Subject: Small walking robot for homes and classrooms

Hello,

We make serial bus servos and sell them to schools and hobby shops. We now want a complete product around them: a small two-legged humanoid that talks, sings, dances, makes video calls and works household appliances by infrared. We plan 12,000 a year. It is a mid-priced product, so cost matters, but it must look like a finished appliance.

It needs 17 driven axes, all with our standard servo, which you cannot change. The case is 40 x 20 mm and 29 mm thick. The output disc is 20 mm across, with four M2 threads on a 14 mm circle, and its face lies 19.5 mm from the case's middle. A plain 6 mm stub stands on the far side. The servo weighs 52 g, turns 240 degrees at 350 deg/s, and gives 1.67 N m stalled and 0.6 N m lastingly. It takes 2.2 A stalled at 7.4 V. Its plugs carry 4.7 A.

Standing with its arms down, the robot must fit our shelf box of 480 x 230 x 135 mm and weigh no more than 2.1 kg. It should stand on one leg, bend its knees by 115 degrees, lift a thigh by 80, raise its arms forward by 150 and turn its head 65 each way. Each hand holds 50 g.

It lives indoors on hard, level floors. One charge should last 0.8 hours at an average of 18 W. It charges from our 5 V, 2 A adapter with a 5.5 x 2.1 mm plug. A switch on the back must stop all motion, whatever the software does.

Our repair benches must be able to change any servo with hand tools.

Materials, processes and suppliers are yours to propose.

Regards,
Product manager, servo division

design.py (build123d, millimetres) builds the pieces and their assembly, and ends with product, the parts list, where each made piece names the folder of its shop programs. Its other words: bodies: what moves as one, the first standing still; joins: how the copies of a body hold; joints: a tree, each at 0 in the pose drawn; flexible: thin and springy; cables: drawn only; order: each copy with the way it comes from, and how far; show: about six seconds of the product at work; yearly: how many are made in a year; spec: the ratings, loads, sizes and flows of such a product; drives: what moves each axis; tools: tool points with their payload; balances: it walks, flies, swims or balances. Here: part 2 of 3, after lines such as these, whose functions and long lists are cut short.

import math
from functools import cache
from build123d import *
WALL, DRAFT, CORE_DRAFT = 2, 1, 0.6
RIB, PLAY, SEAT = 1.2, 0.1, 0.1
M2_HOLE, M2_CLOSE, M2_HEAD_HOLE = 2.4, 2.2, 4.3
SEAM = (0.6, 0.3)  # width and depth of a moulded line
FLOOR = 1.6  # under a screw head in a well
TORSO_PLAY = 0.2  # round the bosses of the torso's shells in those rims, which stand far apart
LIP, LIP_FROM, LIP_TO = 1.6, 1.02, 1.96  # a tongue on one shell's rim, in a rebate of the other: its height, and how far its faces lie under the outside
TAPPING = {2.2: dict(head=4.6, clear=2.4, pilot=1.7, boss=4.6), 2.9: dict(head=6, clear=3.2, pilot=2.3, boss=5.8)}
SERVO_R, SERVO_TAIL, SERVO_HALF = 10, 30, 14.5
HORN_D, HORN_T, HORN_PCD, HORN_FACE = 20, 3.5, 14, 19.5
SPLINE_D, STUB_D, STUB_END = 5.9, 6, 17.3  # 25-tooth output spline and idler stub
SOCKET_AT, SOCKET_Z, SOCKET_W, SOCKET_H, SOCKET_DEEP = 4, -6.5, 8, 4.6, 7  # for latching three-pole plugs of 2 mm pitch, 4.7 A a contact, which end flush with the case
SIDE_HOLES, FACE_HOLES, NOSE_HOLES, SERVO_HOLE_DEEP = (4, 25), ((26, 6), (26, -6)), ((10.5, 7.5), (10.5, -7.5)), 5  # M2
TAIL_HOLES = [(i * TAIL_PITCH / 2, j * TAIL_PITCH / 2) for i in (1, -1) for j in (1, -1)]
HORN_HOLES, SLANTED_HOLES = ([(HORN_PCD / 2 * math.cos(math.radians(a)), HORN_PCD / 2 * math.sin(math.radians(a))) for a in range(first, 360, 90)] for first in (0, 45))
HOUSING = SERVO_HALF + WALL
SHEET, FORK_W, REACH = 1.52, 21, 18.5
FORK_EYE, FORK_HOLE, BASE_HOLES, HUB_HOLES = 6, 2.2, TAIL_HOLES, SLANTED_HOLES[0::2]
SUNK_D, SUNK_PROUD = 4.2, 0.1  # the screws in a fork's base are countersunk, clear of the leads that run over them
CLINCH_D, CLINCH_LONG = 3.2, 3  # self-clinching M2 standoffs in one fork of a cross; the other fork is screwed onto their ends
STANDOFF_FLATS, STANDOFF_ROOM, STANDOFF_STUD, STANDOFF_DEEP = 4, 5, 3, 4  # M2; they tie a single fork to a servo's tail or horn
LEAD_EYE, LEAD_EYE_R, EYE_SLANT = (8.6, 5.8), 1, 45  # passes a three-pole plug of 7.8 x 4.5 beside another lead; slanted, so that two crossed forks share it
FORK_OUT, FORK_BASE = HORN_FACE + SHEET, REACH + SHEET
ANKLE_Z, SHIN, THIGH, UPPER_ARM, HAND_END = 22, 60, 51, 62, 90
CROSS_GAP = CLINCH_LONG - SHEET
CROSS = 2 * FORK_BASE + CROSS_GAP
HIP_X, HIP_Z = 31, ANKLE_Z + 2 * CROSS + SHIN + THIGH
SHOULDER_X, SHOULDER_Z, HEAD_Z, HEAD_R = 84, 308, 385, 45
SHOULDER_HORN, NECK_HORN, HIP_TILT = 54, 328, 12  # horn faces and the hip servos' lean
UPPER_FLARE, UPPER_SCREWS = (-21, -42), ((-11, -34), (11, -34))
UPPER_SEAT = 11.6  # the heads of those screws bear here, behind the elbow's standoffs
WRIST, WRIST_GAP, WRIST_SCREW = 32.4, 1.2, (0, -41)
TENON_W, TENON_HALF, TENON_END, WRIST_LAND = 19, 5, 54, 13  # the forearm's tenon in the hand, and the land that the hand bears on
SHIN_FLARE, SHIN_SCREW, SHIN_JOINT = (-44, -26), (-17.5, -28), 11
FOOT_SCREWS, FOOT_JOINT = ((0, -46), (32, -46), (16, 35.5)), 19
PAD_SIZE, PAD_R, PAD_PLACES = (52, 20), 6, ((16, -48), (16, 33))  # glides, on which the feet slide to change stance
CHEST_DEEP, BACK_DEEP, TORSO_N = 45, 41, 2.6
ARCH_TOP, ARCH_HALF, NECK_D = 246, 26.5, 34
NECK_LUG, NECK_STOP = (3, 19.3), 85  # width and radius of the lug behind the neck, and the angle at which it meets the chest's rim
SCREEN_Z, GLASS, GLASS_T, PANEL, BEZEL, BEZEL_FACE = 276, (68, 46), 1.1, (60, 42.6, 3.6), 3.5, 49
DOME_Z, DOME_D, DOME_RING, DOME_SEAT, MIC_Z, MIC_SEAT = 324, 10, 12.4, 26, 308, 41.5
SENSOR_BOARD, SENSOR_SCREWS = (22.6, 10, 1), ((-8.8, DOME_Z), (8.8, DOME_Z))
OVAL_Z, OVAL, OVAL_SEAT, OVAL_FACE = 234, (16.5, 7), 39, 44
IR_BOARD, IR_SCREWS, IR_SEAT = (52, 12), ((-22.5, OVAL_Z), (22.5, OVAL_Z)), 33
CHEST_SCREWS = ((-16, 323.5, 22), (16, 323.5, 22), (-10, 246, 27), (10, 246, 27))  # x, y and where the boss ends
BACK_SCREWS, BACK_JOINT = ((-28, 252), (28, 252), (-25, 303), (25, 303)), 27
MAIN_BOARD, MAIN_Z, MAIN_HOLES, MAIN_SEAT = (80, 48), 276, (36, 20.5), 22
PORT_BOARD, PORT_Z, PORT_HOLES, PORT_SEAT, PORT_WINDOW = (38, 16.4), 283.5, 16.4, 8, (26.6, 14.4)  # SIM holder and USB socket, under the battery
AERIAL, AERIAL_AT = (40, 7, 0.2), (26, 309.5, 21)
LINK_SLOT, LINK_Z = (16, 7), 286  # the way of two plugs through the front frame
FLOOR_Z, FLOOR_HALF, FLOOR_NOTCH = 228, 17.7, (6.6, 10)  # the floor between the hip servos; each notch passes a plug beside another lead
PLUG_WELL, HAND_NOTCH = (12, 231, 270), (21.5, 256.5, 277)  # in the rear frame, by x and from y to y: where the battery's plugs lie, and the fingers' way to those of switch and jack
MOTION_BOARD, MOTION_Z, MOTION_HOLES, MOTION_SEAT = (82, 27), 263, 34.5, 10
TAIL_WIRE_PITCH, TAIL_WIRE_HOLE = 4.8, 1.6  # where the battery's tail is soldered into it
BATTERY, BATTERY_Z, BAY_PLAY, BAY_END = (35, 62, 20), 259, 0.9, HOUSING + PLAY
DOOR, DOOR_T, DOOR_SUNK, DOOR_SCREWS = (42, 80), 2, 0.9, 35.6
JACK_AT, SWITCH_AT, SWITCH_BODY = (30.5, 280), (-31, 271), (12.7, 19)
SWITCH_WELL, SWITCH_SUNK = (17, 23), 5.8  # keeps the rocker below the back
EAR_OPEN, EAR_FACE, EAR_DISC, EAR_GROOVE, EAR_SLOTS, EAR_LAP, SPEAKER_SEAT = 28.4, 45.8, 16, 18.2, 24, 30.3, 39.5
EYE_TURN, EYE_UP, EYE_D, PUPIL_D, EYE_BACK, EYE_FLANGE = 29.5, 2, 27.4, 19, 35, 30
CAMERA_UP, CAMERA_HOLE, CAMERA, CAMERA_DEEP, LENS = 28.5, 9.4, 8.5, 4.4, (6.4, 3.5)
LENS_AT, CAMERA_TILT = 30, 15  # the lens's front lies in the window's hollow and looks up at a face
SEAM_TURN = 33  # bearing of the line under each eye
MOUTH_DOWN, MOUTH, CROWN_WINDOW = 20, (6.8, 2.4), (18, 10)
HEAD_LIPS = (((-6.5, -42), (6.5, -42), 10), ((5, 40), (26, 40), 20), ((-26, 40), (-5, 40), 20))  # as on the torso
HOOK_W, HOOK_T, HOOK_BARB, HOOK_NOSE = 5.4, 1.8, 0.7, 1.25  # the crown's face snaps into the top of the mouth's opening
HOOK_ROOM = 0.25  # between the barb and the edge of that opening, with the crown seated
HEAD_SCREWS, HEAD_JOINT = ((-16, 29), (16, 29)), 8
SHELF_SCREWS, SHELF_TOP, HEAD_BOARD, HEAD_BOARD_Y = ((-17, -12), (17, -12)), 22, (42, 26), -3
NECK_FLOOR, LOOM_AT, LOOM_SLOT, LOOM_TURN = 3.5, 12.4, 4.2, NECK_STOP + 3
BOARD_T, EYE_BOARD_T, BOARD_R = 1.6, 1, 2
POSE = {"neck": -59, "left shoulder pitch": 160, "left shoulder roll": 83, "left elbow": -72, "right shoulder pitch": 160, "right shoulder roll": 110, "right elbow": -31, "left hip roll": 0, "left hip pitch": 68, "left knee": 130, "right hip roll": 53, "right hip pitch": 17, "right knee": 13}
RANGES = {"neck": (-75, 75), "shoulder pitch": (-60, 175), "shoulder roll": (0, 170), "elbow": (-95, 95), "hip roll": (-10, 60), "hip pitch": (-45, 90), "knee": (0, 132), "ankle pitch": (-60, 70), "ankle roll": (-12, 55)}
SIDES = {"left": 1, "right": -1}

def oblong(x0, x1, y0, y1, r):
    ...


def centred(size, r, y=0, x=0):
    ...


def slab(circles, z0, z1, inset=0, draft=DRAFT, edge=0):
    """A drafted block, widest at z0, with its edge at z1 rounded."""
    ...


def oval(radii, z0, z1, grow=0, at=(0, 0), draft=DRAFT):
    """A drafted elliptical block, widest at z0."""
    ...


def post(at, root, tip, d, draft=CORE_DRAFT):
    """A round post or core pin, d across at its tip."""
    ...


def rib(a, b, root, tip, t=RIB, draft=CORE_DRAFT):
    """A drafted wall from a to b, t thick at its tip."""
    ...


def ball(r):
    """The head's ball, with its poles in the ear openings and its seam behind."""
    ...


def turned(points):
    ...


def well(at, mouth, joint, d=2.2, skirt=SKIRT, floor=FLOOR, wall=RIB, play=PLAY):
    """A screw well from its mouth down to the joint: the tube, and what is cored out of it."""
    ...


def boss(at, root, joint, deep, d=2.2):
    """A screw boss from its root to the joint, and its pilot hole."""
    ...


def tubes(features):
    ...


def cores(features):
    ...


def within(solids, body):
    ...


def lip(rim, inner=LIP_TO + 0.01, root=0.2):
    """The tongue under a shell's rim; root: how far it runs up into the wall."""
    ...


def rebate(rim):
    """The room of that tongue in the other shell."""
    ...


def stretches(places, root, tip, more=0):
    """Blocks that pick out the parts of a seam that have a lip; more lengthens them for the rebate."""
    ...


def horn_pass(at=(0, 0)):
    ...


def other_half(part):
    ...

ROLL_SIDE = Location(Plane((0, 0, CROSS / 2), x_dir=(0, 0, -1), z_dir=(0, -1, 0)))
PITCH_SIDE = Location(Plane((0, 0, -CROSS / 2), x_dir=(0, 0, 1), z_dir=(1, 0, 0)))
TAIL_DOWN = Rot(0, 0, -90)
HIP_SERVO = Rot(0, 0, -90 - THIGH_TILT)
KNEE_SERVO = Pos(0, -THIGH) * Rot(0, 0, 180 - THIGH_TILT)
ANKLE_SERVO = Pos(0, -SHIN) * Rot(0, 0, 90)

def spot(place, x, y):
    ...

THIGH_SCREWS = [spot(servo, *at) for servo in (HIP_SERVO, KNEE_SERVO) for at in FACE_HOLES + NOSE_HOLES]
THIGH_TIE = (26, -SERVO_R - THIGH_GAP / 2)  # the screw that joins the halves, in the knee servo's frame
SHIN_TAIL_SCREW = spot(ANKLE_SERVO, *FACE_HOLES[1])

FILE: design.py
def make_oval_window():
    with BuildPart() as window:
        add([oval(OVAL, OVAL_SEAT - 1, OVAL_FACE), oval(OVAL, OVAL_SEAT - RIB, OVAL_SEAT, 1.7)])
        add(oval(OVAL, OVAL_SEAT - 2, OVAL_FACE - 1.5, -1.4), mode=Mode.SUBTRACT)
    return window.part


ROLL_SERVOS = {s: Pos(s * HIP_X, HIP_Z) * Rot(0, 0, 90 + s * HIP_TILT) for s in (1, -1)}
PITCH_SERVO_X, NECK_SERVO_Z = SHOULDER_HORN - HORN_FACE, NECK_HORN - HORN_FACE
FRAME_ROLL_SCREWS = [spot(ROLL_SERVOS[s], *at) for s in (1, -1) for at in FACE_HOLES + NOSE_HOLES]
REAR_ROLL_SCREWS = [spot(ROLL_SERVOS[s], *FACE_HOLES[s > 0]) for s in (1, -1)]  # those clear of the battery
FRAME_PITCH_SCREWS = [(s * PITCH_SERVO_X, SHOULDER_Z - x) for s in (1, -1) for x in SIDE_HOLES]
MAIN_SCREWS = [(i * MAIN_HOLES[0], MAIN_Z + j * MAIN_HOLES[1]) for i in (1, -1) for j in (1, -1)]
MOTION_SCREWS = [(s * MOTION_HOLES, MOTION_Z) for s in (1, -1)]
PORT_SCREWS = [(s * PORT_HOLES, PORT_Z) for s in (1, -1)]
NECK_SCREWS = [(y, NECK_SERVO_Z + z) for y, z in TAIL_HOLES]


def frame_plate(hip, top, hip_ribs, roll_screws):
    """What the two frame plates share: the hip servos' ribs, the floor between them and the shoulder servos' seats."""
    right = [*hip, (62, 250, -20), (41, SHOULDER_Z - 25, 6), (41, SHOULDER_Z - 1, 6), *top]
    plan = [*right, *[(-x, y, r) for x, y, r in right[::-1] if x]]
    seats = [well(at, HOUSING, SERVO_R, skirt=0, floor=WALL) for at in FRAME_PITCH_SCREWS]
    side, (wide, high) = SERVO_R + 2 * PLAY, FLOOR_NOTCH
    with BuildPart() as plate:
        add(slab(plan, SERVO_HALF, HOUSING))
        add([ROLL_SERVOS[s] * rib((x, k * side), (x, k * (side + 2.5)), HOUSING - 1, 8) for s in (1, -1) for x in hip_ribs for k in (1, -1)])
        add([rib((s * (PITCH_SERVO_X - 11), SHOULDER_Z - 10), (s * (PITCH_SERVO_X + 11), SHOULDER_Z - 10), HOUSING - 1, SERVO_R) for s in (1, -1)])
        add(rib((-FLOOR_HALF, FLOOR_Z), (FLOOR_HALF, FLOOR_Z), HOUSING - 1, PLAY))
        add([rib((s * FLOOR_HALF, FLOOR_Z - WALL), (s * FLOOR_HALF, FLOOR_Z + WALL), -1, high / 2, 2 * wide) for s in (1, -1)], mode=Mode.SUBTRACT)  # the legs' leads are laid in here
        add(tubes(seats))
        add([*cores(seats), *[post(at, SERVO_HALF - 1, HOUSING + 1, M2_HOLE, 0) for at in roll_screws]], mode=Mode.SUBTRACT)
    return plate.part


def frame_front_wells():
    return [well((x, y), SERVO_HALF, z, 2.9, play=TORSO_PLAY) for x, y, z in CHEST_SCREWS]


def make_frame_front():
    screws = frame_front_wells() + [boss(at, HOUSING - 1, MAIN_SEAT, 6) for at in MAIN_SCREWS] + [boss(at, SERVO_HALF + 1, MOTION_SEAT, 5.5) for at in MOTION_SCREWS]
    low, high = NECK_SERVO_Z - SERVO_HALF - 2 * PLAY, NECK_SERVO_Z + SERVO_HALF + 2 * PLAY
    x, y, z = AERIAL_AT
    with BuildPart() as frame:
        add(frame_plate([(0, HIP_Z - 3.5, -12), (HIP_X, HIP_Z, 14)], [(27.5, 318.5, -5), (16, 323.5, 5.5), (0, 318, -6)], (1, 7), FRAME_ROLL_SCREWS))
        add([rib((s * 7.5, low + 3), (s * 7.5, high - 3), HOUSING - 1, 7.2) for s in (1, -1)])  # the neck servo's nose lies between these
        add([rib((-8, low - RIB / 2), (8, low - RIB / 2), HOUSING - 1, 6)])
        add([rib((s * (x - AERIAL[0] / 2), y), (s * (x + AERIAL[0] / 2), y), HOUSING - 1, z + AERIAL[1] / 2 + 0.5) for s in (1, -1)])  # the aerials' fins
        add(tubes(screws))
        add([*cores(screws), *[horn_pass((s * HIP_X, HIP_Z)) for s in (1, -1)], slab(centred(LINK_SLOT, 1.5, LINK_Z), SERVO_HALF - 1, HOUSING + 1, draft=0)], mode=Mode.SUBTRACT)
    return frame.part


def tail_pocket(wall):
    """The rear frame's pocket round the neck servo's tail."""
    return slab(centred((2 * SERVO_R, 2 * SERVO_HALF), 0.8, NECK_SERVO_Z), SERVO_HALF - (wall < WALL), SERVO_TAIL + wall, -0.85 * wall - 0.27, draft=CORE_DRAFT)


def make_frame_rear():
    """It ends above the hip forks, so that it goes on and comes off with the limbs in place and their plugs in the open."""
    screws = [boss(at, HOUSING - 1, BACK_JOINT, 10, 2.9) for at in BACK_SCREWS] + [boss(at, SERVO_HALF + 1, PORT_SEAT, 5.5) for at in PORT_SCREWS]
    (half, low, high), (inner, under, over) = PLUG_WELL, HAND_NOTCH
    windows = [oblong(-half, half, low, high, 3), centred(PORT_WINDOW, 2, PORT_Z), *[oblong(*sorted((s * inner, s * 60)), under, over, 4) for s in (1, -1)]]
    with BuildPart() as frame:
        add(frame_plate([(14, FLOOR_Z - 1, 3), (HIP_X, HIP_Z, -15), (39.5, HIP_Z + 20.5, 3)], [(17.8, 318, -4.5), (10, 323, 3), (0, 323, 3.1)], (19, 26), REAR_ROLL_SCREWS))
        add([tail_pocket(WALL), *tubes(screws)])
        add([tail_pocket(0), *cores(screws), *[post(at, SERVO_TAIL - 1, SERVO_TAIL + 3, M2_HOLE, 0) for at in NECK_SCREWS]], mode=Mode.SUBTRACT)
        add([*[slab(window, SERVO_HALF - 1, HOUSING + 1, draft=0) for window in windows], *[post((x, y), SERVO_HALF - 1, HOUSING + 1, 7, 0) for x, y, _ in CHEST_SCREWS[2:]]], mode=Mode.SUBTRACT)
    return other_half(frame.part)


# ---------------------------------------------------------------- head

EYES = [Rot(0, 0, s * EYE_TURN) * Pos(0, 0, EYE_UP) * Location(Plane.XZ) for s in (1, -1)]
EARS = [Location(Plane.YZ), Rot(0, 0, 180) * Location(Plane.YZ)]
FACE = Location(Plane.XZ)
NECK_END = NECK_HORN - HEAD_Z
CAMERA_SEAT = FACE * Pos(0, CAMERA_UP, LENS_AT) * Rot(-CAMERA_TILT, 0, 0) * Pos(0, 0, -LENS[1])


def head_openings(side):
    """Ears and eyes lie across the seam between crown (side 1) and jaw."""
    eye = EYE_D / 2 + PLAY
    shape = slab([(0, 0, eye), (0, -6, eye + 0.1)], 36, 50, draft=0) if side > 0 else post((0, 0), 36, 50, 2 * eye, 0)
    land = math.sqrt((HEAD_R - 0.95) ** 2 - EAR_OPEN**2)
    ear = turned([(0, EAR_LAP), (EAR_OPEN, EAR_LAP), (EAR_OPEN, land), (1.1 * EAR_OPEN, 1.1 * land), (1.1 * EAR_OPEN, 50), (0, 50)])
    return [*[at * shape for at in EYES], *[at * ear for at in EARS]]


def head_ribs(side):
    """Ribs that back the ear cups and hold each eye's flange and board."""
    ribs = [rib((s * (EAR_LAP - 6), y), (s * (EAR_LAP - 0.3), y), side * HEAD_R, side * 25.5) for s in (1, -1) for y in (6, -6)]
    for s in (1, -1):
        for near, far in ((EYE_BACK - 5, EYE_BACK - EYE_BOARD_T - 0.35), (EYE_BACK + 1.85, EYE_BACK + 5)):
            ribs.append(Rot(0, 0, s * EYE_TURN) * rib((0, -near), (0, -far), side * 32, EYE_UP + side * (EYE_D / 2 + 2 * PLAY)))
    return within(ribs, ball(HEAD_R - WALL / 2))


def half_ball(r, side):
    return ball(r).split(Plane.XY, Keep.TOP if side > 0 else Keep.BOTTOM)


def head_rim(inset, z):
    return Wire([Edge.make_circle(HEAD_R - inset, Plane.XY.offset(z))])


def jaw_rebates():
    return [room.mirror(Plane.XY) for room in within(stretches(HEAD_LIPS, -2, 2 * LIP, 0.4), rebate(head_rim))]


HOOK_CATCH = MOUTH[1] + 0.15 - MOUTH_DOWN - HOOK_ROOM  # the height of the barb's top, under the mouth's upper edge inside the jaw
HOOK_FACE = 2 * PLAY - math.sqrt((HEAD_R - WALL) ** 2 - HOOK_CATCH**2)


def face_hook():
    """A leaf that hangs from the forehead between the eyes. The jaw's curve bends it back until its barb drops into the mouth's opening; the barb's top is arched like that opening."""
    tip, back, land, low = HOOK_FACE - 2 * PLAY - HOOK_BARB, HOOK_FACE + HOOK_T, HOOK_CATCH - 0.4, HOOK_CATCH - HOOK_NOSE
    stem = [(back + 0.5, 25), (tip - 0.3, 25), (tip, -LIP - 1), (HOOK_FACE - 0.2, -LIP - 1), (HOOK_FACE, land), (HOOK_FACE + 0.3, low), (back, low)]
    nose = [(HOOK_FACE + 0.3, HOOK_CATCH + 0.4), (tip - 0.05, HOOK_CATCH + 0.4), (tip + 0.05, land), (HOOK_FACE + 0.3, low)]
    leaf, barb = (Solid.extrude(Face(Wire.make_polygon([(-HOOK_W, *at) for at in side])), (2 * HOOK_W, 0, 0)) for side in (stem, nose))
    arch = FACE * oval(MOUTH, 30, HEAD_R, 0.15, (0, -MOUTH_DOWN - HOOK_ROOM), 0)
    return (leaf + (barb & arch)) & rib((0, tip - 2), (0, back + 2), 26, low - 1, HOOK_W)


def camera_hole():
    return FACE * post((0, CAMERA_UP), 50, 24, CAMERA_HOLE)


def make_crown():
    screws = [boss(at, HEAD_R, HEAD_JOINT, 18, 2.9) for at in HEAD_SCREWS] + [boss(at, HEAD_R, SHELF_TOP, 14) for at in SHELF_SCREWS]
    with BuildPart() as crown:
        add(half_ball(HEAD_R, 1))
        add(ball(HEAD_R - WALL), mode=Mode.SUBTRACT)
        add([*head_ribs(1), *within([*tubes(screws), face_hook()], ball(HEAD_R - WALL / 2)), *within(stretches(HEAD_LIPS, 9, -2 * LIP), lip(head_rim, WALL + 0.5, 8))])
        add([*head_openings(1), camera_hole(), oval(CROWN_WINDOW, 50, 35, 0.3), *cores(screws)], mode=Mode.SUBTRACT)
    return crown.part


def mouth_hole():
    return FACE * oval(MOUTH, 50, 34, 0.35, (0, -MOUTH_DOWN))


@cache
def jaw_body(inset):
    blend = 5 + inset
    r, ball_r = NECK_D / 2 - inset, HEAD_R - inset
    centre = Vector(r + blend, 0, -math.sqrt((ball_r + blend) ** 2 - (r + blend) ** 2))
    touch = centre * (ball_r / (ball_r + blend))
    with BuildPart() as body:
        with BuildSketch(Plane.YZ):
            with BuildLine():
                RadiusArc((ball_r, 0), (touch.X, touch.Z), ball_r)
                RadiusArc((touch.X, touch.Z), (r, centre.Z), -blend)
                Polyline((r, centre.Z), (r - 0.2, NECK_END + inset), (0, NECK_END + inset), (0, 0), (ball_r, 0))
            make_face()
        revolve(axis=Axis.Z)
    return body.part.solid()


def jaw_wells():
    return [well(at, -HEAD_R, HEAD_JOINT, 2.9) for at in HEAD_SCREWS]


def make_jaw():
    seams = [(Rot(0, 0, s * SEAM_TURN) * rib((0, -NECK_D / 2 - 5), (0, -HEAD_R), -EYE_D / 4, -HEAD_R, SEAM[0], 0)).cut(ball(HEAD_R - SEAM[1])) for s in (1, -1)]
    with BuildPart() as jaw:
        add([jaw_body(0), rib((0, NECK_D / 2 - 1), (0, NECK_LUG[1]), 5 - HEAD_R, NECK_END + 3, NECK_LUG[0])])
        add([jaw_body(WALL), *seams, *jaw_rebates()], mode=Mode.SUBTRACT)
        add([*head_ribs(-1), *within(tubes(jaw_wells()), ball(HEAD_R - WALL / 2)), post((0, 0), NECK_END + 1, NECK_END + NECK_FLOOR, NECK_D - WALL, 0)])
        add([*head_openings(-1), mouth_hole(), *cores(jaw_wells())], mode=Mode.SUBTRACT)
        with BuildSketch(Plane.XY.offset(NECK_END)):  # horn screws, and the arc in which the head's loom runs
            with Locations(*HORN_HOLES):
                Circle(M2_HOLE / 2)
            SlotArc(Edge.make_circle(LOOM_AT, start_angle=-90 - LOOM_TURN, end_angle=-90 + LOOM_TURN), LOOM_SLOT)
        extrude(amount=NECK_FLOOR + 0.5, taper=-CORE_DRAFT, mode=Mode.SUBTRACT)
        add(post((0, 0), NECK_END + 1, NECK_END - 1, 6.1))  # pilot in the horn's recess
        add(post((0, 0), NECK_END + NECK_FLOOR + 1, NECK_END - 2, 4), mode=Mode.SUBTRACT)
    return jaw.part


def ear_notch():
    """The lap is notched where the eye ring passes, which keys the cup."""
    return rib((-40, 0), (40, 0), EAR_LAP - 1, EAR_LAP + 1.9, 41)


def make_ear():
    seam, lap = math.sqrt(HEAD_R**2 - EAR_OPEN**2), math.sqrt((HEAD_R - WALL) ** 2 - EAR_OPEN**2)
    rim, groove = EAR_OPEN - 2 * PLAY, EAR_FACE - 2.5
    with BuildPart() as ear:
        with BuildSketch(Plane.XZ):
            with BuildLine():
                Polyline((rim - 0.1, seam + 0.2), (rim, lap - 0.1), (30, EAR_LAP + 0.3), (30.05, EAR_LAP), (26.4, EAR_LAP), (26.2, 34.3), (21.7, SPEAKER_SEAT), (EAR_GROOVE + 0.3, SPEAKER_SEAT), (EAR_GROOVE + 0.2, groove - 1.5),
                         (EAR_DISC - 1.8, groove - 1.5), (EAR_DISC - 2, EAR_FACE - WALL), (0, EAR_FACE - WALL), (0, EAR_FACE), (EAR_DISC - 0.9, EAR_FACE), (EAR_DISC - 0.2, EAR_FACE - 0.7), (EAR_DISC - 0.1, groove),
                         (EAR_GROOVE + 0.1, groove), (EAR_GROOVE + 0.3, EAR_FACE - 0.8), (EAR_GROOVE + 1.6, EAR_FACE - 0.8))
                RadiusArc((EAR_GROOVE + 1.6, EAR_FACE - 0.8), (rim - 0.1, seam + 0.2), 90)
            make_face()
        revolve(axis=Axis.Z)
        with BuildSketch(Plane.XY.offset(groove + 0.5)):
            with PolarLocations((EAR_DISC + EAR_GROOVE) / 2, EAR_SLOTS):
                Rectangle(EAR_GROOVE - EAR_DISC - 0.2, 2.6)
        extrude(amount=-2.5, mode=Mode.SUBTRACT)
        add(ear_notch(), mode=Mode.SUBTRACT)
    return ear.part


def eye_ball(r):
    return Pos(0, -EYE_UP, 0) * ball(r)

def make_eye_ring():
    with BuildPart() as ring:
        add([post((0, 0), EYE_BACK, HEAD_R + 2, EYE_D - 0.2), post((0, 0), EYE_BACK, EYE_BACK + 1.5, EYE_FLANGE)])
        add([rib((x, 0.6 - EYE_D / 2), (x, 0.2 - EYE_FLANGE / 2), EYE_BACK + 1, EYE_BACK + 3.5, 1) for x in (1.4, -1.4)])  # keys astride the jaw's rib
        add(eye_ball(HEAD_R + 0.6), mode=Mode.INTERSECT)
        add([post((0, 0), EYE_BACK - 1, HEAD_R, EYE_D - 3.8) & eye_ball(HEAD_R - 1.8), post((0, 0), HEAD_R + 2, 40, PUPIL_D + 2 * PLAY) - eye_ball(HEAD_R - 0.5)], mode=Mode.SUBTRACT)
    return ring.part


def make_eye_centre():
    with BuildPart() as centre:
        add(post((0, 0), 40, HEAD_R + 2, PUPIL_D - PLAY))
        add(eye_ball(HEAD_R + 0.8), mode=Mode.INTERSECT)
        add(eye_ball(HEAD_R - 0.5), mode=Mode.SUBTRACT)
    return centre.part


def pane(plug, flange, *hollows):
    """A window that follows the head's ball, with a flange that is glued in from inside."""
    with BuildPart() as window:
        add([plug & ball(HEAD_R), flange & ball(HEAD_R - WALL - 0.03)])
        add([ball(HEAD_R - WALL - 1.1), *hollows], mode=Mode.SUBTRACT)
    return window.part


def crown_window_hollow(wall):
    return oval(CROWN_WINDOW, 35, 50, -wall) & ball(HEAD_R - wall)


def make_crown_window():
    return pane(oval(CROWN_WINDOW, 35, 50, -0.05), oval(CROWN_WINDOW, 33, 50, 1.6), crown_window_hollow(1.4))


def camera_window_hollow(wall):
    return FACE * post((0, CAMERA_UP), 20, 45, CAMERA_HOLE - 0.4 - 2 * wall) & ball(HEAD_R - wall)


def make_camera_window():
    return pane(FACE * post((0, CAMERA_UP), 20, 45, CAMERA_HOLE - 0.4), FACE * post((0, CAMERA_UP), 20, 45, CAMERA_HOLE + 2), camera_window_hollow(1.1))


def hook_room():
    """Behind the mouth's skin, and through its flange."""
    return FACE * rib((0, HOOK_CATCH - HOOK_NOSE - 0.3), (0, 0), 30, HEAD_R, HOOK_W + 0.6) & ball(HEAD_R - 1)


def make_mouth():
    return pane(FACE * oval(MOUTH, 30, 45, 0.05, (0, -MOUTH_DOWN)), FACE * oval(MOUTH, 30, 45, 1.6, (0, -MOUTH_DOWN)), hook_room())


def make_head_frame():
    """A shelf under the crown: the camera lies in a V between two cheeks, the head board on its spacers."""
    under, half = SHELF_TOP - WALL, CAMERA / 2 + 2 * PLAY + RIB / 2
    front, rear = 3 - LENS_AT, 10 - LENS_AT
    with BuildPart() as frame:
        add(slab([(*SHELF_SCREWS[0], 4.5), (-5, front + 2.5, 4), (5, front + 2.5, 4), (*SHELF_SCREWS[1], 4.5)], under, SHELF_TOP))
        add([rib((x, front), (x, rear), SHELF_TOP - 1, CAMERA_UP - 2) for x in (2, -2)])
        with Locations(CAMERA_SEAT * Pos(0, -CAMERA / 2, -CAMERA_DEEP)):
            Box(CAMERA, 2 * CAMERA, 2 * CAMERA, align=(Align.CENTER, Align.MIN, Align.MIN), mode=Mode.SUBTRACT)
        add([rib((s * half, front + 1), (s * half, rear), SHELF_TOP - 1, CAMERA_UP) for s in (1, -1)])
        add([post(at, under + 1, under - 2, 5) for at in SHELF_SCREWS])
        add([post(at, under - 3, SHELF_TOP + 1, TAPPING[2.2]["clear"], 0) for at in SHELF_SCREWS], mode=Mode.SUBTRACT)
    return frame.part


# ---------------------------------------------------------------- boards


def board(size, holes):
    with BuildPart() as plate:
        with BuildSketch():
            RectangleRounded(*size, BOARD_R)
            with Locations(*holes):
                Circle(TAPPING[2.2]["clear"] / 2, mode=Mode.SUBTRACT)
        extrude(amount=BOARD_T)
    return plate.part


MAIN_BOARD_HOLES = [(x, y - MAIN_Z) for x, y in MAIN_SCREWS]
MOTION_BOARD_HOLES = [(x, y - MOTION_Z) for x, y in MOTION_SCREWS]
PORT_BOARD_HOLES = [(x, y - PORT_Z) for x, y in PORT_SCREWS]
IR_BOARD_HOLES = [(x, y - OVAL_Z) for x, y in IR_SCREWS]
HEAD_BOARD_HOLES = [(x, y - HEAD_BOARD_Y) for x, y in SHELF_SCREWS]


def make_main_board():
    return board(MAIN_BOARD, MAIN_BOARD_HOLES)


def make_motion_board():
    x, y = MOTION_PLUGS["battery"]
    with BuildPart() as plate:
        add(board(MOTION_BOARD, MOTION_BOARD_HOLES))
        with Locations((-x, y - MOTION_Z)), GridLocations(TAIL_WIRE_PITCH, 0, 2, 1):
            Cylinder(TAIL_WIRE_HOLE / 2, 4 * BOARD_T, mode=Mode.SUBTRACT)
    return plate.part


def make_port_board():
    return board(PORT_BOARD, PORT_BOARD_HOLES)


def make_infrared_board():
    return board(IR_BOARD, IR_BOARD_HOLES)


def make_head_board():
    return board(HEAD_BOARD, HEAD_BOARD_HOLES)


def make_eye_board():
    with BuildPart() as plate:
        with BuildSketch():
            Circle(EYE_FLANGE / 2)
        extrude(amount=EYE_BOARD_T)
    return plate.part


# ---------------------------------------------------------------- bought parts


def make_touch_screen():
    """2.4 inch panel bonded to its cover glass; z = 0 is the back of the glass."""
    with BuildPart() as screen:
        with BuildSketch():
            RectangleRounded(*GLASS, 2.5)
        extrude(amount=GLASS_T)
        with BuildSketch():
            RectangleRounded(*PANEL[:2], 0.6)
        extrude(amount=-PANEL[2])
    return screen.part


def make_heat_sensor():
    """The dome lens stands on the module's board at z = 0."""
    with BuildPart() as sensor:
        Cylinder(DOME_D / 2, 12.5, align=(Align.CENTER, Align.CENTER, Align.MIN))
        fillet(sensor.edges().group_by(Axis.Z)[-1], 3.8)
        with BuildSketch():
            RectangleRounded(*SENSOR_BOARD[:2], 3)
            with Locations(*[(x, 0) for x, _ in SENSOR_SCREWS]):
                Circle(TAPPING[2.2]["clear"] / 2, mode=Mode.SUBTRACT)
        extrude(amount=-SENSOR_BOARD[2])
    return sensor.part


ELECTRET_MIC_D = 6  # diameter of the can
ELECTRET_MIC_H = 2.2  # height of the can, without terminals and cloth (0.2)
ELECTRET_MIC_FELT = 4.4  # diameter of the dust cloth
ELECTRET_MIC_PORT = 0.8  # sound hole under the cloth
ELECTRET_MIC_PITCH = 2.2  # between the terminals
ELECTRET_MIC_PAD = 1.3  # solder pad
ELECTRET_MIC_PAD_T = 0.2  # how far the solder stands out behind
ELECTRET_MIC_PIN_D = 0.4  # pin diameter (a capsule without pins: within the solder)
ELECTRET_MIC_PIN_L = 0.2  # how far the pins stand out behind (without pins: the solder's height)


def make_electret_mic_can():
    with BuildPart() as can:
        Cylinder(ELECTRET_MIC_D / 2, ELECTRET_MIC_H, align=(Align.CENTER, Align.CENTER, Align.MIN))
        fillet(can.edges().group_by(Axis.Z)[-1], 0.25)
        fillet(can.edges().group_by(Axis.Z)[0], 0.15)  # the edge is rolled over the board
        Cylinder(ELECTRET_MIC_D / 2 - 0.6, 0.2, align=(Align.CENTER, Align.CENTER, Align.MIN), mode=Mode.SUBTRACT)
        with Locations((0, 0, 0.2)):
            Cylinder(ELECTRET_MIC_D / 2 - 0.2, ELECTRET_MIC_H - 0.4, align=(Align.CENTER, Align.CENTER, Align.MIN), mode=Mode.SUBTRACT)
        with Locations((0, 0, ELECTRET_MIC_H)):
            Cylinder(ELECTRET_MIC_PORT / 2, 1, mode=Mode.SUBTRACT)
    return can.part


def make_electret_mic_cloth():
    with BuildPart() as cloth:
        with Locations((0, 0, ELECTRET_MIC_H)):
            Cylinder(ELECTRET_MIC_FELT / 2, 0.2, align=(Align.CENTER, Align.CENTER, Align.MIN))
    return cloth.part


def make_electret_mic_board():
    with BuildPart() as board:
        with Locations((0, 0, 0.2)):
            Cylinder(ELECTRET_MIC_D / 2 - 0.2, 0.4, align=(Align.CENTER, Align.CENTER, Align.MIN))
    return board.part


def make_electret_mic_terminals():
    with BuildPart() as terminals:
        with Locations((-ELECTRET_MIC_PITCH / 2, 0, 0.2), (ELECTRET_MIC_PITCH / 2, 0, 0.2)):
            Cylinder(ELECTRET_MIC_PAD / 2, ELECTRET_MIC_PAD_T + 0.2, align=(Align.CENTER, Align.CENTER, Align.MAX))
            Cylinder(ELECTRET_MIC_PIN_D / 2, ELECTRET_MIC_PIN_L + 0.2, align=(Align.CENTER, Align.CENTER, Align.MAX))
        with Locations((ELECTRET_MIC_PITCH / 2, 0, 0.2)):  # the track that joins ground to the can
            Box(ELECTRET_MIC_D / 2 - 0.6 - ELECTRET_MIC_PITCH / 2, ELECTRET_MIC_PAD / 2, 0.05, align=(Align.MIN, Align.CENTER, Align.MAX))
    return terminals.part


SPEAKER_D = 40  # outside diameter
SPEAKER_H = 5.5  # depth over all
SPEAKER_RIM = 2.6  # width of the gasket on the rim
SPEAKER_RIM_H = 0.7  # gasket thickness
SPEAKER_TRAY = 3  # basket depth, rim to floor
SPEAKER_FLOOR = 32.6  # diameter of the basket's floor
SPEAKER_CUP = 17  # magnet cup diameter
SPEAKER_VENT = 3.5  # vents in the floor


def make_speaker_basket():
    a, b, g = SPEAKER_D / 2 - SPEAKER_RIM - 0.8, SPEAKER_FLOOR / 2, -SPEAKER_RIM_H
    with BuildPart() as basket:
        with BuildSketch(Plane.XZ):  # 0.5 mm sheet, pressed to a tray with a flat rim
            with BuildLine():
                Polyline((0, -SPEAKER_TRAY), (b, -SPEAKER_TRAY), (a, g), (SPEAKER_D / 2, g), (SPEAKER_D / 2, g - 0.5), (a + 0.5, g - 0.5), (b + 0.4, -SPEAKER_TRAY - 0.5), (0, -SPEAKER_TRAY - 0.5), close=True)
            make_face()
        revolve(axis=Axis.Z)
        with PolarLocations((SPEAKER_CUP + SPEAKER_FLOOR) / 4, 6):
            Cylinder(SPEAKER_VENT / 2, 100, mode=Mode.SUBTRACT)
        with Locations((0, 0, -SPEAKER_H)):
            Cylinder(SPEAKER_CUP / 2, SPEAKER_H - SPEAKER_TRAY, align=(Align.CENTER, Align.CENTER, Align.MIN))  # the magnet in its cup
        fillet(basket.edges().group_by(Axis.Z)[0], 0.5)
    return basket.part


def make_speaker_cone():
    a, g, c = SPEAKER_D / 2 - SPEAKER_RIM, -SPEAKER_RIM_H, SPEAKER_CUP * 0.36
    roll, low = 0.07 * SPEAKER_D, -SPEAKER_TRAY + 0.6
    with BuildPart() as cone:
        with BuildSketch(Plane.XZ):  # rim, roll, cone and dome: one curve drawn twice, 0.25 mm apart
            with BuildLine():
                for up in (0, 0.25):
                    Line((a - 0.02, g + up), (a - 0.8, g + up))
                    ThreePointArc((a - 0.8, g + up), (a - 0.8 - roll / 2, g + up + 0.1 * roll), (a - 0.8 - roll, g + up))
                    Line((a - 0.8 - roll, g + up), (c, low + up))
                    ThreePointArc((c, low + up), (c / 2, low + up + 0.19 * c), (0, low + up + 0.25 * c))
                Line((a - 0.02, g), (a - 0.02, g + 0.25))
                Line((0, low + 0.25 * c), (0, low + 0.25 * c + 0.25))
            make_face()
        revolve(axis=Axis.Z)
    return cone.part


def make_speaker_gasket():
    with BuildPart() as gasket:
        Cylinder(SPEAKER_D / 2, SPEAKER_RIM_H, align=(Align.CENTER, Align.CENTER, Align.MAX))
        Cylinder(SPEAKER_D / 2 - SPEAKER_RIM, SPEAKER_RIM_H, align=(Align.CENTER, Align.CENTER, Align.MAX), mode=Mode.SUBTRACT)
    return gasket.part


def make_speaker_terminals():
    wide = (SPEAKER_FLOOR - SPEAKER_CUP) / 2 - 0.6
    with BuildPart() as terminals:
        with Locations((0, -(SPEAKER_FLOOR + SPEAKER_CUP) / 4, -SPEAKER_TRAY - 0.5)):
            Box(SPEAKER_CUP * 0.38, wide, 0.6, align=(Align.CENTER, Align.CENTER, Align.MAX))
        with Locations((-SPEAKER_CUP * 0.1, -(SPEAKER_FLOOR + SPEAKER_CUP) / 4, -SPEAKER_TRAY - 1.1), (SPEAKER_CUP * 0.1, -(SPEAKER_FLOOR + SPEAKER_CUP) / 4, -SPEAKER_TRAY - 1.1)):
            Cylinder(min(wide, SPEAKER_CUP * 0.2) * 0.4, 0.2, align=(Align.CENTER, Align.CENTER, Align.MAX))  # solder
    return terminals.part


def make_camera():
    """The lens looks along +z from the body's front at z = 0."""
    with BuildPart() as camera:
        Box(CAMERA, CAMERA, CAMERA_DEEP, align=(Align.CENTER, Align.CENTER, Align.MAX))
        Cylinder(LENS[0] / 2, LENS[1], align=(Align.CENTER, Align.CENTER, Align.MIN))
        chamfer(camera.edges().group_by(Axis.Z)[-1], 0.5)
    return camera.part


def make_aerial():
    with BuildPart() as film:
        Box(*AERIAL, align=(Align.CENTER, Align.CENTER, Align.MIN))
    return film.part


def make_battery():
    with BuildPart() as pack:
        Box(*BATTERY, align=(Align.CENTER, Align.CENTER, Align.MIN))
        fillet(pack.edges(), 2.5)
    return pack.part


def make_switch():
    with BuildPart() as switch:
        Box(21, 15, 2, align=(Align.CENTER, Align.CENTER, Align.MIN))
        Box(SWITCH_BODY[1], SWITCH_BODY[0], 11, align=(Align.CENTER, Align.CENTER, Align.MAX))
        with Locations((-3.5, 0, -11), (3.5, 0, -11)):
            Box(0.8, 4.8, 6.1, align=(Align.CENTER, Align.CENTER, Align.MAX))
        with BuildSketch(Plane.XZ):
            Polygon((-8, 2), (8, 2), (8.4, 5.1), (-8.2, 3), align=None)
        extrude(amount=5, both=True)
    return switch.part


def make_jack():
    with BuildPart() as jack:
        add(turned([(0, -13), (3.25, -13), (3.25, -8), (4, -8), (4, 0), (5, 0), (5, 2), (2.85, 2), (2.85, -7), (1, -7), (1, 1), (0, 1)]))
    return jack.part


def nut(d, flats, high):
    with BuildPart() as piece:
        with BuildSketch():
            RegularPolygon(flats / 2, 6, major_radius=False)
            Circle(d / 2, mode=Mode.SUBTRACT)
        extrude(amount=high)
    return piece.part


def standoff(length):
    """The hexagon stands on z = 0, its stud below."""
    with BuildPart() as piece:
        add(turned([(0, -STANDOFF_STUD), (0.76, -STANDOFF_STUD), (1, 0.24 - STANDOFF_STUD), (1, 0), (2, 0), (2.36, 0.32), (2.36, length - 0.32), (2, length), (1, length), (1, length - STANDOFF_DEEP), (0, length - STANDOFF_DEEP)]))
        with BuildSketch():
            RegularPolygon(STANDOFF_FLATS / 2, 6, major_radius=False)
        extrude(amount=2 * length, both=True, mode=Mode.INTERSECT)
    return piece.part


def pan_screw(d, length, head, high, point, tip):
    with BuildPart() as screw:
        add(turned([(0, -length), (tip / 2, -length), (d / 2, point - length), (d / 2, 0), (head / 2, 0), (head / 2, 0.5 * high), (0.32 * head, high), (0, high)]))
        with Locations((0, 0, high)):  # cross recess
            Box(0.55 * head, 0.13 * head, high, mode=Mode.SUBTRACT)
            Box(0.13 * head, 0.55 * head, high, mode=Mode.SUBTRACT)
    return screw.part


def machine_screw(length):
    # Every machine screw has a thread-locking patch
    return pan_screw(2, length, 4, 1.6, 0.24, 1.5)


def tapping_screw(d, length):
    return pan_screw(d, length, round(1.9 * d, 1), 0.83 * d, 0.8 * d, 0.2 * d)


def sunk_screw(length):
    """ISO 7046 M2; z = 0 is the top of its head."""
    with BuildPart() as screw:
        add(turned([(0, -length), (0.75, -length), (1, 0.24 - length), (1, -1.2), (1.9, -0.3), (1.9, 0), (0, 0)]))
        Box(1.9, 0.5, 1.6, mode=Mode.SUBTRACT)  # cross recess
        Box(0.5, 1.9, 1.6, mode=Mode.SUBTRACT)
    return screw.part


def make_clinch_standoff():
    barrel, head = CLINCH_D / 2, (CLINCH_D + PLAY) / 2
    with BuildPart() as piece:
        add(turned([(1, 0), (head, 0), (head, 1), (barrel, 1), (barrel, CLINCH_LONG), (1, CLINCH_LONG)]))
    return piece.part


def make_idler_screw():
    # Seats on the stub's end and has a locking patch; the greased disc turns under its head
    return pan_screw(2.5, 5, 8, 1.8, 0.3, 1.9)


# ---------------------------------------------------------------- skeleton

AXES = [("neck", "torso", "head", (0, 0, HEAD_Z), (0, 0, 1))]  # joint, on, moves, place, axis
for n, s in SIDES.items():
    AXES += [(f"{n} shoulder pitch", "torso", f"{n} shoulder", (s * SHOULDER_X, 0, SHOULDER_Z), (-1, 0, 0)),
             (f"{n} shoulder roll", f"{n} shoulder", f"{n} upper arm", (0, 0, 0), (0, -s, 0)),
             (f"{n} elbow", f"{n} upper arm", f"{n} forearm", (0, 0, -UPPER_ARM), (0, -s, 0)),
             (f"{n} hip roll", "torso", f"{n} hip", (s * HIP_X, 0, HIP_Z), (0, -s, 0)),
             (f"{n} hip pitch", f"{n} hip", f"{n} thigh", (0, 0, -CROSS), (-1, 0, 0)),
             (f"{n} knee", f"{n} thigh", f"{n} shin", (0, 0, -THIGH), (1, 0, 0)),
             (f"{n} ankle pitch", f"{n} shin", f"{n} ankle", (0, 0, -SHIN), (-1, 0, 0)),
             (f"{n} ankle roll", f"{n} ankle", f"{n} foot", (0, 0, -CROSS), (0, s, 0))]


def link_frames(angles, torso):
    frames = {"torso": torso}
    for joint, on, moves, at, axis in AXES:
        frames[moves] = frames[on] * Pos(*at) * Location((0, 0, 0), axis, angles.get(joint, 0))
    return frames


ANGLES = {**POSE, **{f"{n} ankle pitch": POSE[f"{n} knee"] - POSE[f"{n} hip pitch"] for n in SIDES}}
LEFT_ANKLE, RIGHT_ANKLE = (link_frames(ANGLES, Location())[f"{n} foot"].position for n in SIDES)
LEAN = math.degrees(math.atan2(LEFT_ANKLE.Z - RIGHT_ANKLE.Z, LEFT_ANKLE.X - RIGHT_ANKLE.X))
ANGLES.update({f"{n} ankle roll": POSE[f"{n} hip roll"] - s * LEAN for n, s in SIDES.items()})
AT = link_frames(ANGLES, Pos(0, 0, ANKLE_Z - (Rot(0, LEAN, 0) * Pos(LEFT_ANKLE)).position.Z) * Rot(0, LEAN, 0))
ROLLING, PITCHING, OVER = Location(Plane.XZ), Location(Plane.YZ), Rot(180, 0, 0)
TORSO, HEAD = AT["torso"] * ROLLING, AT["head"]
UP, DOWN = (0, 0, 1), (0, 0, -1)


def swing(joint):
    return [round(end - ANGLES[joint], 1) for end in RANGES[joint.removeprefix("left ").removeprefix("right ")]]


def point(frame, *at):
    return (frame * Pos(*at)).position


def heading(frame, *way):
    return (point(frame, *way) - frame.position).normalized()


# ---------------------------------------------------------------- copies, and the order in which they go together

PLACES, BODIES, JOINS, DRIVES, SERVOS, FORKS = {}, {body: [] for body in AT}, [], {}, {}, {}


def put(piece, body, place):
    PLACES.setdefault(piece, []).append(place)
    BODIES[body].append(name := f"{piece}-{len(PLACES[piece])}")
    return name


def step(copies, frame=None, way=UP, travel=60):
    copies = [copies] if isinstance(copies, str) else copies
    return {"put": copies, "from": list(heading(frame, *way)), "travel": travel} if frame else {"put": copies}


def fit(piece, body, place, way=UP, travel=60):
    return step(put(piece, body, place), place, way, travel)


def screws(piece, body, frame, spots, z, travel=25):
    """Screws that go in along -z of the frame, their heads bearing at z."""
    return step([put(piece, body, frame * Pos(*at, z)) for at in spots], frame, UP, travel)


def screws_under(piece, body, frame, spots, z, travel=25):
    return screws(piece, body, frame * OVER, [(x, -y) for x, y in spots], -z, travel)


def group(name, steps, frame=None, way=UP, travel=80):
    return [{"group": name, "steps": steps}, step("@" + name, frame, way, travel)]


def unit(name, parts, body, place, way, travel):
    """The parts of one bought unit, which go in together."""
    return step([put(f"{name} {part}", body, place) for part in parts], place, way, travel)


def joined(made_step, to, how="glue"):
    JOINS.append([made_step["put"][0], to, how])
    return made_step


def servo(joint, body, place, horn_body, horn, idler=True):
    """A servo with its horn, and its idler disc where a fork straddles it."""
    case, output = put("Servo case", body, place), put("Servo output", horn_body, horn)
    DRIVES[joint], SERVOS[joint], FORKS[joint] = [case, output], (body, place), (horn_body, horn)
    steps = [step([case, output])]
    if idler:
        steps += [fit("Idler disc", horn_body, horn * Pos(0, 0, -HORN_FACE), DOWN, 15), screws_under("Idler screw", body, place, [(0, 0)], -STUB_END, 15)]
    return steps


def fork_screws(joint):
    """Four screws into the horn and four into the idler disc; a jig's pin through the fork's eye centres it on the horn."""
    body, fork = FORKS[joint]
    return [screws("Screw M2x5", body, fork, HORN_HOLES, FORK_OUT, 12), screws_under("Screw M2x5", body, fork, HORN_HOLES, -FORK_OUT, 12)]


def housing_screws(body, servo):
    return [screws("Screw M2x6", body, servo, NOSE_HOLES, HOUSING), screws_under("Screw M2x6", body, servo, NOSE_HOLES, -HOUSING)]


def standoffs(length, body, fork, spots):
    """The standoffs behind a fork's base, and the screws that hold the fork on them."""
    posts = step([put(f"Standoff M2x{length}", body, fork * PITCHING * Pos(*at, FORK_BASE + length - 0.02) * OVER) for at in spots], fork, (-1, 0, 0), 20)
    return posts, screws_under("Countersunk screw M2x5", body, fork * PITCHING, spots, REACH - SUNK_PROUD, 35)


def tail_fork(length, body, place):
    """A fork with its bush, on the tail of the link's servo. The stall torque pulls each of its four standoffs with 67 N."""
    fork = put("Fork", body, place)
    posts, fast = standoffs(length, body, place, TAIL_HOLES)
    bushed = [step(fork), joined(fit("Lead bush", body, place * PITCHING * Pos(0, 0, FORK_BASE) * Rot(0, 0, -EYE_SLANT), UP, 10), fork, "snap")]
    return [posts, *group(f"{body} fork", bushed, place, (-1, 0, 0), 20), fast]


def cross(body, frame):
    """Two forks back to back, with the cover's web between them. Four screws draw the pitch fork onto the ends of the roll fork's standoffs: metal on metal, with no head or tip in the way of the leads."""
    stack, fork = CROSS_GAP / 2 + SHEET, put("Cross fork", body, frame * ROLL_SIDE)
    clinched = [step(fork), *[joined(fit("Clinch standoff", body, frame * Pos(*at, stack) * OVER, DOWN, 10), fork, "press") for at in BASE_HOLES]]
    return [step(put("Cross cover", body, frame)), *group(f"{body} roll fork", clinched, frame, UP, 40), fit("Fork", body, frame * PITCH_SIDE * OVER, (-1, 0, 0), 40),
            screws_under("Countersunk screw M2x4", body, frame, BASE_HOLES, -stack - SUNK_PROUD, 45)]


def leg(n):
    """Built from the foot up. Each lead is plugged into its lower servo first and threaded on through the eyes; the thigh and the shin take the other plugs from outside."""
    s, foot, shin, thigh = SIDES[n], AT[f"{n} foot"] * Pos(0, 0, -ANKLE_Z), AT[f"{n} shin"] * PITCHING, AT[f"{n} thigh"] * PITCHING
    hip, ankle = AT[f"{n} hip"] * Pos(0, 0, -CROSS / 2), AT[f"{n} ankle"] * Pos(0, 0, -CROSS / 2) * Rot(0, 180, 0)
    ankle_pitch, knee, lying = ankle * Rot(0, 0, 180) * PITCH_SIDE, shin * TAIL_DOWN, AT[f"{n} foot"] * ROLLING * Rot(0, 0, 90 - 90 * s)
    FORKS[f"{n} hip roll"] = f"{n} hip", hip * ROLL_SIDE
    sole = put(f"{n.title()} sole", f"{n} foot", foot)
    steps = [step(sole)]
    roll = servo(f"{n} ankle roll", f"{n} foot", lying, f"{n} ankle", ankle * ROLL_SIDE)
    roll += group(f"{n} ankle cross", cross(f"{n} ankle", ankle), ankle, DOWN, 40) + fork_screws(f"{n} ankle roll")
    steps += group(f"{n} ankle", roll, foot, UP, 40)
    steps += [screws_under("Screw M2x6", f"{n} foot", foot, [(s * x, 0) for x in SIDE_HOLES], ANKLE_Z - SERVO_R - WALL),
              fit(f"{n.title()} foot cover", f"{n} foot", foot, UP, 100), screws_under("Tapping screw 2.2x6.5", f"{n} foot", foot, [(s * x, y) for x, y in FOOT_SCREWS], FOOT_JOINT - FLOOR, 30)]
    steps += [joined(fit("Sole pad", f"{n} foot", foot * Pos(s * x, y), DOWN, 10), sole) for x, y in PAD_PLACES]
    lower = servo(f"{n} ankle pitch", f"{n} shin", shin * ANKLE_SERVO, f"{n} ankle", ankle_pitch) + tail_fork(10, f"{n} shin", knee)
    lower += [fit("Shin left", f"{n} shin", shin, UP, 50), fit("Shin right", f"{n} shin", shin, DOWN, 50), *housing_screws(f"{n} shin", shin * ANKLE_SERVO),
              screws("Screw M2x6", f"{n} shin", shin, [SHIN_TAIL_SCREW], HOUSING), screws_under("Screw M2x6", f"{n} shin", shin, [SHIN_TAIL_SCREW], -HOUSING),
              screws_under("Tapping screw 2.2x9.5", f"{n} shin", shin, [SHIN_SCREW], SHIN_JOINT - FLOOR, 45)]
    steps += group(f"{n} shin", lower, ankle, DOWN, 60) + fork_screws(f"{n} ankle pitch")
    upper = [step(put("Thigh left", f"{n} thigh", thigh))]  # its two servos are joined by their lead before they are laid in
    upper += group(f"{n} knee servo", servo(f"{n} knee", f"{n} thigh", thigh * KNEE_SERVO, f"{n} shin", knee), thigh, DOWN, 50)
    upper += group(f"{n} hip pitch servo", servo(f"{n} hip pitch", f"{n} thigh", thigh * HIP_SERVO, f"{n} hip", hip * PITCH_SIDE), thigh, DOWN, 50)
    upper += [fit("Thigh right", f"{n} thigh", thigh, DOWN, 30), screws("Screw M2x6", f"{n} thigh", thigh, THIGH_SCREWS, HOUSING), screws_under("Screw M2x6", f"{n} thigh", thigh, THIGH_SCREWS, -HOUSING),
              screws_under("Tapping screw 2.2x9.5", f"{n} thigh", thigh, [spot(KNEE_SERVO, *THIGH_TIE)], -FLOOR, 30)]
    steps += group(f"{n} thigh", upper, knee, (-1, 0, 0), 80) + fork_screws(f"{n} knee")
    return steps + group(f"{n} hip cross", cross(f"{n} hip", hip), hip, UP, 50) + fork_screws(f"{n} hip pitch")


def shoulder_fork(n):
    return AT[f"{n} shoulder"] * ROLLING * Rot(0, 0, 90 + 90 * SIDES[n])


def shoulder_horn(n):
    """The frame of the pitch servo's output, whose holes lie in line with those of the fork's base."""
    # This horn and the neck's are set on their splines so that the servo's centre lies in the middle of the joint's range
    return shoulder_fork(n) * PITCHING * Pos(0, 0, SHOULDER_X - PITCH_SERVO_X) * Rot(0, 0, EYE_SLANT) * OVER


def arm(n):
    """Built from the hand up and closed with its lead hanging out; that is threaded through the hub and plugged in before the rear frame goes on."""
    upper, fore = AT[f"{n} upper arm"] * ROLLING, AT[f"{n} forearm"] * ROLLING
    elbow, fork = upper * Pos(0, -UPPER_ARM) * Rot(0, 0, 90), shoulder_fork(n)
    lower = [step(put("Forearm half", f"{n} forearm", fore))]
    lower += group(f"{n} elbow servo", servo(f"{n} elbow", f"{n} forearm", fore * TAIL_DOWN, f"{n} upper arm", elbow), fore, DOWN, 50)
    lower += [fit("Forearm half", f"{n} forearm", fore * Rot(0, 180, 0), UP, 30), *housing_screws(f"{n} forearm", fore * TAIL_DOWN),
              fit(f"{n.title()} hand back", f"{n} forearm", fore, DOWN, 30), fit(f"{n.title()} hand front", f"{n} forearm", fore, UP, 30), screws("Tapping screw 2.2x19", f"{n} forearm", fore, [WRIST_SCREW], TENON_HALF + FLOOR, 40)]
    limb = servo(f"{n} shoulder roll", f"{n} upper arm", upper * TAIL_DOWN, f"{n} shoulder", fork) + tail_fork(12, f"{n} upper arm", elbow)
    limb += group(f"{n} forearm", lower, elbow, (-1, 0, 0), 50) + fork_screws(f"{n} elbow")
    limb += [fit("Upper arm front", f"{n} upper arm", upper, UP, 50), fit("Upper arm back", f"{n} upper arm", upper, DOWN, 50), *housing_screws(f"{n} upper arm", upper * TAIL_DOWN),
             screws_under("Tapping screw 2.2x19", f"{n} upper arm", upper, UPPER_SCREWS, -UPPER_SEAT, 45)]
    posts, fast = standoffs(10, f"{n} shoulder", fork, HUB_HOLES)
    return [posts, fit("Shoulder cover", f"{n} shoulder", fork, (-1, 0, 0), 30), screws("Screw M2x5", f"{n} shoulder", shoulder_horn(n), HORN_HOLES[1::2], HORN_FACE + WALL, 60),
            fit("Shoulder fork", f"{n} shoulder", fork, (-1, 0, 0), 50), fast, *group(f"{n} arm", limb, fork, (-1, 0, 0), 50), *fork_screws(f"{n} shoulder roll")]


HEAD_BOARD_AT = HEAD * Pos(0, HEAD_BOARD_Y, SHELF_TOP - WALL - 2) * Rot(0, 180, 0)


def head():
    axis = Pos(0, 0, NECK_SERVO_Z - HEAD_Z)
    steps = servo("neck", "torso", AT["torso"] * Pos(0, 0, NECK_SERVO_Z) * Rot(0, 0, 90), "head", HEAD * axis, False)
    jaw = put("Jaw", "head", HEAD)
    steps += group("jaw", [step(jaw), joined(fit("Mouth", "head", HEAD, (0, 1, 0), 12), jaw)], HEAD, UP, 20)
    steps.append(screws("Screw M2x6", "head", HEAD, HORN_HOLES, NECK_END + NECK_FLOOR, 70))
    for k, (ear, eye) in enumerate(zip(EARS, EYES), 1):
        cup, ring = put("Ear", "head", HEAD * ear), put("Eye ring", "head", HEAD * eye)
        steps += group(f"ear {k}", [step(cup), joined(unit("Loudspeaker", ("gasket", "basket", "cone", "terminals"), "head", HEAD * ear * Pos(0, 0, SPEAKER_SEAT), DOWN, 20), cup)], HEAD, UP, 50)
        steps += group(f"eye {k}", [step(ring), joined(fit("Eye centre", "head", HEAD * eye, UP, 10), ring), joined(fit("Eye board", "head", HEAD * eye * Pos(0, 0, EYE_BACK - EYE_BOARD_T), DOWN, 10), ring)], HEAD, UP, 50)
    crown, shelf = put("Crown", "head", HEAD), put("Head frame", "head", HEAD)
    top = [step(crown), joined(fit("Crown window", "head", HEAD, DOWN, 50), crown), joined(fit("Camera window", "head", HEAD, (0, 1, 0), 12), crown)]
    top += group("camera", [step(shelf), joined(fit("Camera", "head", HEAD * CAMERA_SEAT, (0, 1, 0), 15), shelf)], HEAD, DOWN, 45)
    top += [fit("Head board", "head", HEAD_BOARD_AT, UP, 30), screws_under("Tapping screw 2.2x9.5", "head", HEAD, SHELF_SCREWS, SHELF_TOP - WALL - 2 - BOARD_T, 30)]
    JOINS.append([crown, jaw, "snap"])
    return steps + group("crown", top, HEAD, UP, 50) + [screws_under("Tapping screw 2.9x9.5", "head", HEAD, HEAD_SCREWS, HEAD_JOINT - FLOOR, 55)]


MIC_BACK = MIC_SEAT - ELECTRET_MIC_H - 0.2
MOTION_AT = TORSO * Pos(0, MOTION_Z, MOTION_SEAT) * Rot(0, 180, 0)
MAIN_AT, IR_AT = TORSO * Pos(0, MAIN_Z, MAIN_SEAT), TORSO * Pos(0, OVAL_Z, IR_SEAT - BOARD_T)
PORT_AT = TORSO * Pos(0, PORT_Z, BOARD_T - PORT_SEAT) * Rot(0, 180, 0)

def torso():
    plate, (x, y, z) = put("Frame front", "torso", TORSO), AERIAL_AT
    steps = [step(plate), *[joined(fit("Aerial", "torso", TORSO * Pos(s * x, y + RIB / 2, z + AERIAL[1] / 2 + 0.5) * Rot(CORE_DRAFT - 90, 0, 0) * Pos(0, AERIAL[1] / 2 + 0.5), UP, 6), plate) for s in (1, -1)]]
    steps += [fit("Motion board", "torso", MOTION_AT), screws_under("Tapping screw 2.2x6.5", "torso", TORSO, MOTION_SCREWS, MOTION_SEAT - BOARD_T)]
    legs = {n: leg(n) for n in SIDES}
    for n, s in SIDES.items():
        steps += group(f"{n} hip roll servo", servo(f"{n} hip roll", "torso", TORSO * ROLL_SERVOS[s], *FORKS[f"{n} hip roll"]), TORSO, DOWN, 50)
        place = AT["torso"] * Location(Plane((s * PITCH_SERVO_X, 0, SHOULDER_Z), x_dir=DOWN, z_dir=(s, 0, 0)))
        steps += group(f"{n} shoulder pitch servo", servo(f"{n} shoulder pitch", "torso", place, f"{n} shoulder", shoulder_horn(n), False), TORSO, DOWN, 50)
    steps += [screws("Screw M2x6", "torso", TORSO, FRAME_ROLL_SCREWS, HOUSING), screws("Screw M2x6", "torso", TORSO, FRAME_PITCH_SCREWS, SERVO_R + WALL)]
    steps += [fit("Main board", "torso", MAIN_AT), screws("Tapping screw 2.2x6.5", "torso", TORSO, MAIN_SCREWS, MAIN_SEAT + BOARD_T)]
    for n in SIDES:  # the motion board lies open: the limbs' leads are laid in from behind and plugged in by hand
        steps += group(f"{n} leg", legs[n], AT[f"{n} hip"], DOWN, 40) + fork_screws(f"{n} hip roll") + arm(n)
    steps += group("head", head(), TORSO, DOWN, 100)
    steps += group("rear frame", [step(put("Frame rear", "torso", TORSO)), fit("Port board", "torso", PORT_AT, DOWN, 25), screws("Tapping screw 2.2x6.5", "torso", TORSO, PORT_SCREWS, BOARD_T - PORT_SEAT)], TORSO, DOWN, 60)
    steps += [screws_under("Screw M2x6", "torso", TORSO, spots, -z) for spots, z in ((REAR_ROLL_SCREWS, HOUSING), (FRAME_PITCH_SCREWS, SERVO_R + WALL), (NECK_SCREWS, SERVO_TAIL + WALL))]
    chest = put("Chest", "torso", TORSO)
    front = [step(chest), joined(fit("Touch screen", "torso", TORSO * Pos(0, SCREEN_Z, BEZEL_FACE - GLASS_T - PLAY), UP, 20), chest),
             fit("Heat sensor", "torso", TORSO * Pos(0, DOME_Z, DOME_SEAT), DOWN, 45), screws_under("Tapping screw 2.2x6.5", "torso", TORSO, SENSOR_SCREWS, DOME_SEAT - SENSOR_BOARD[2], 40),
             joined(unit("Microphone", ("can", "cloth", "board", "terminals"), "torso", TORSO * Pos(0, MIC_Z, MIC_BACK), DOWN, 45), chest), joined(fit("Oval window", "torso", TORSO * Pos(0, OVAL_Z), DOWN, 45), chest),
             fit("Infrared board", "torso", IR_AT, DOWN, 40), screws_under("Tapping screw 2.2x6.5", "torso", TORSO, IR_SCREWS, IR_SEAT - BOARD_T, 40)]
    steps += group("chest", front, TORSO, UP, 60)
    steps += [screws_under("Tapping screw 2.9x9.5", "torso", TORSO, [(x, y)], z - FLOOR, 70) for x, y, z in CHEST_SCREWS]
    back, outside = put("Back", "torso", TORSO), TORSO * Pos(0, 0, -BACK_DEEP) * Rot(0, 180, 0)
    rear = [step(back), joined(fit("Switch", "torso", outside * Pos(-SWITCH_AT[0], SWITCH_AT[1], -SWITCH_SUNK) * Rot(0, 0, 90), UP, 25), back, "snap"), fit("Charge jack", "torso", outside * Pos(-JACK_AT[0], JACK_AT[1]), UP, 20),
            fit("Jack nut", "torso", TORSO * Pos(*JACK_AT, WALL - BACK_DEEP) * Rot(0, 0, 30), UP, 45)]
    steps += group("back", rear, TORSO, DOWN, 60) + [screws_under("Tapping screw 2.9x9.5", "torso", TORSO, BACK_SCREWS, -BACK_JOINT - FLOOR, 30)]
    lid = outside * Pos(0, BATTERY_Z, -DOOR_SUNK)
    door = put("Battery door", "torso", lid)
    steps.append(fit("Battery", "torso", TORSO * Pos(0, BATTERY_Z, -HOUSING) * OVER, UP, 40))
    steps += group("door", [step(door), joined(fit("Battery foam", "torso", lid * OVER, UP, 10), door)], lid, UP, 20)
    return steps + [screws("Tapping screw 2.2x6.5", "torso", lid, [(0, DOOR_SCREWS), (0, -DOOR_SCREWS)], DOOR_T)]


ORDER = torso()


# ---------------------------------------------------------------- leads

# Leads end in keyed plugs, but for those soldered to the battery, switch, jack, aerials, microphone, heat sensor, loudspeakers, eye and infrared boards and the two tails on the motion board; the plugs are not drawn
# A lead to a part in the chest, the back or the jaw has a loop that lets the shell be held 50 mm off while it is plugged in
BEND, PLUG_BEND, PACK_BEND, FLEX_T = 4, 3.2, 7, 0.3
LANE, PLUG_AT = 1.3, SERVO_R - SOCKET_DEEP + 0.5  # how far off the middle two leads lie side by side, and where a lead starts in a side socket
HORN_LANE, ARM_WAY = SERVO_HALF + 2.2, 290  # the arm's lead lies beside the pitch servo's horn, and passes behind that servo at this height
HIP_RUN, KNEE_RUN, ARM_RUN = 17, 16.3, 16.7  # radii on which leads lie round the axes
PAIR, CELLS, TRIPLE, BUS = ("red", "black"), ("white", "yellow"), ("red", "black", "white"), ("grey", "light grey", "white")
LOOM = (*TRIPLE, "green", "yellow", "blue", "orange", "grey", "brown", "light grey")
# Where the plugs stand, in the torso's x and y and the head's x and y
LIMB_PLUGS = {"arm": (19.5, 272.9), "shin": (19.5, 266.3), "thigh": (19.5, 259.7), "hip": (19.5, 253.1), "shoulder": (34.5, 253.1)}
MOTION_PLUGS = {**{f"{n} {name}": (s * x, y) for n, s in SIDES.items() for name, (x, y) in LIMB_PLUGS.items()},
                "neck": (7, 272.9), "link": (-6, 272.9), "battery": (-5, 254), "cells": (7, 253.1), "switch": (-28, 263), "charge": (28, 263)}
MAIN_PLUGS = {"link": (-27.4, 296.5), "port": (-31, 272), "microphone": (-35.5, 263.5), "sensor": (27, 296.5), "head": (30, 288), "infrared": (28, 255.5), "screen": (35, 268), "phone aerial": (27, 271), "Wi-Fi aerial": (27, 261)}
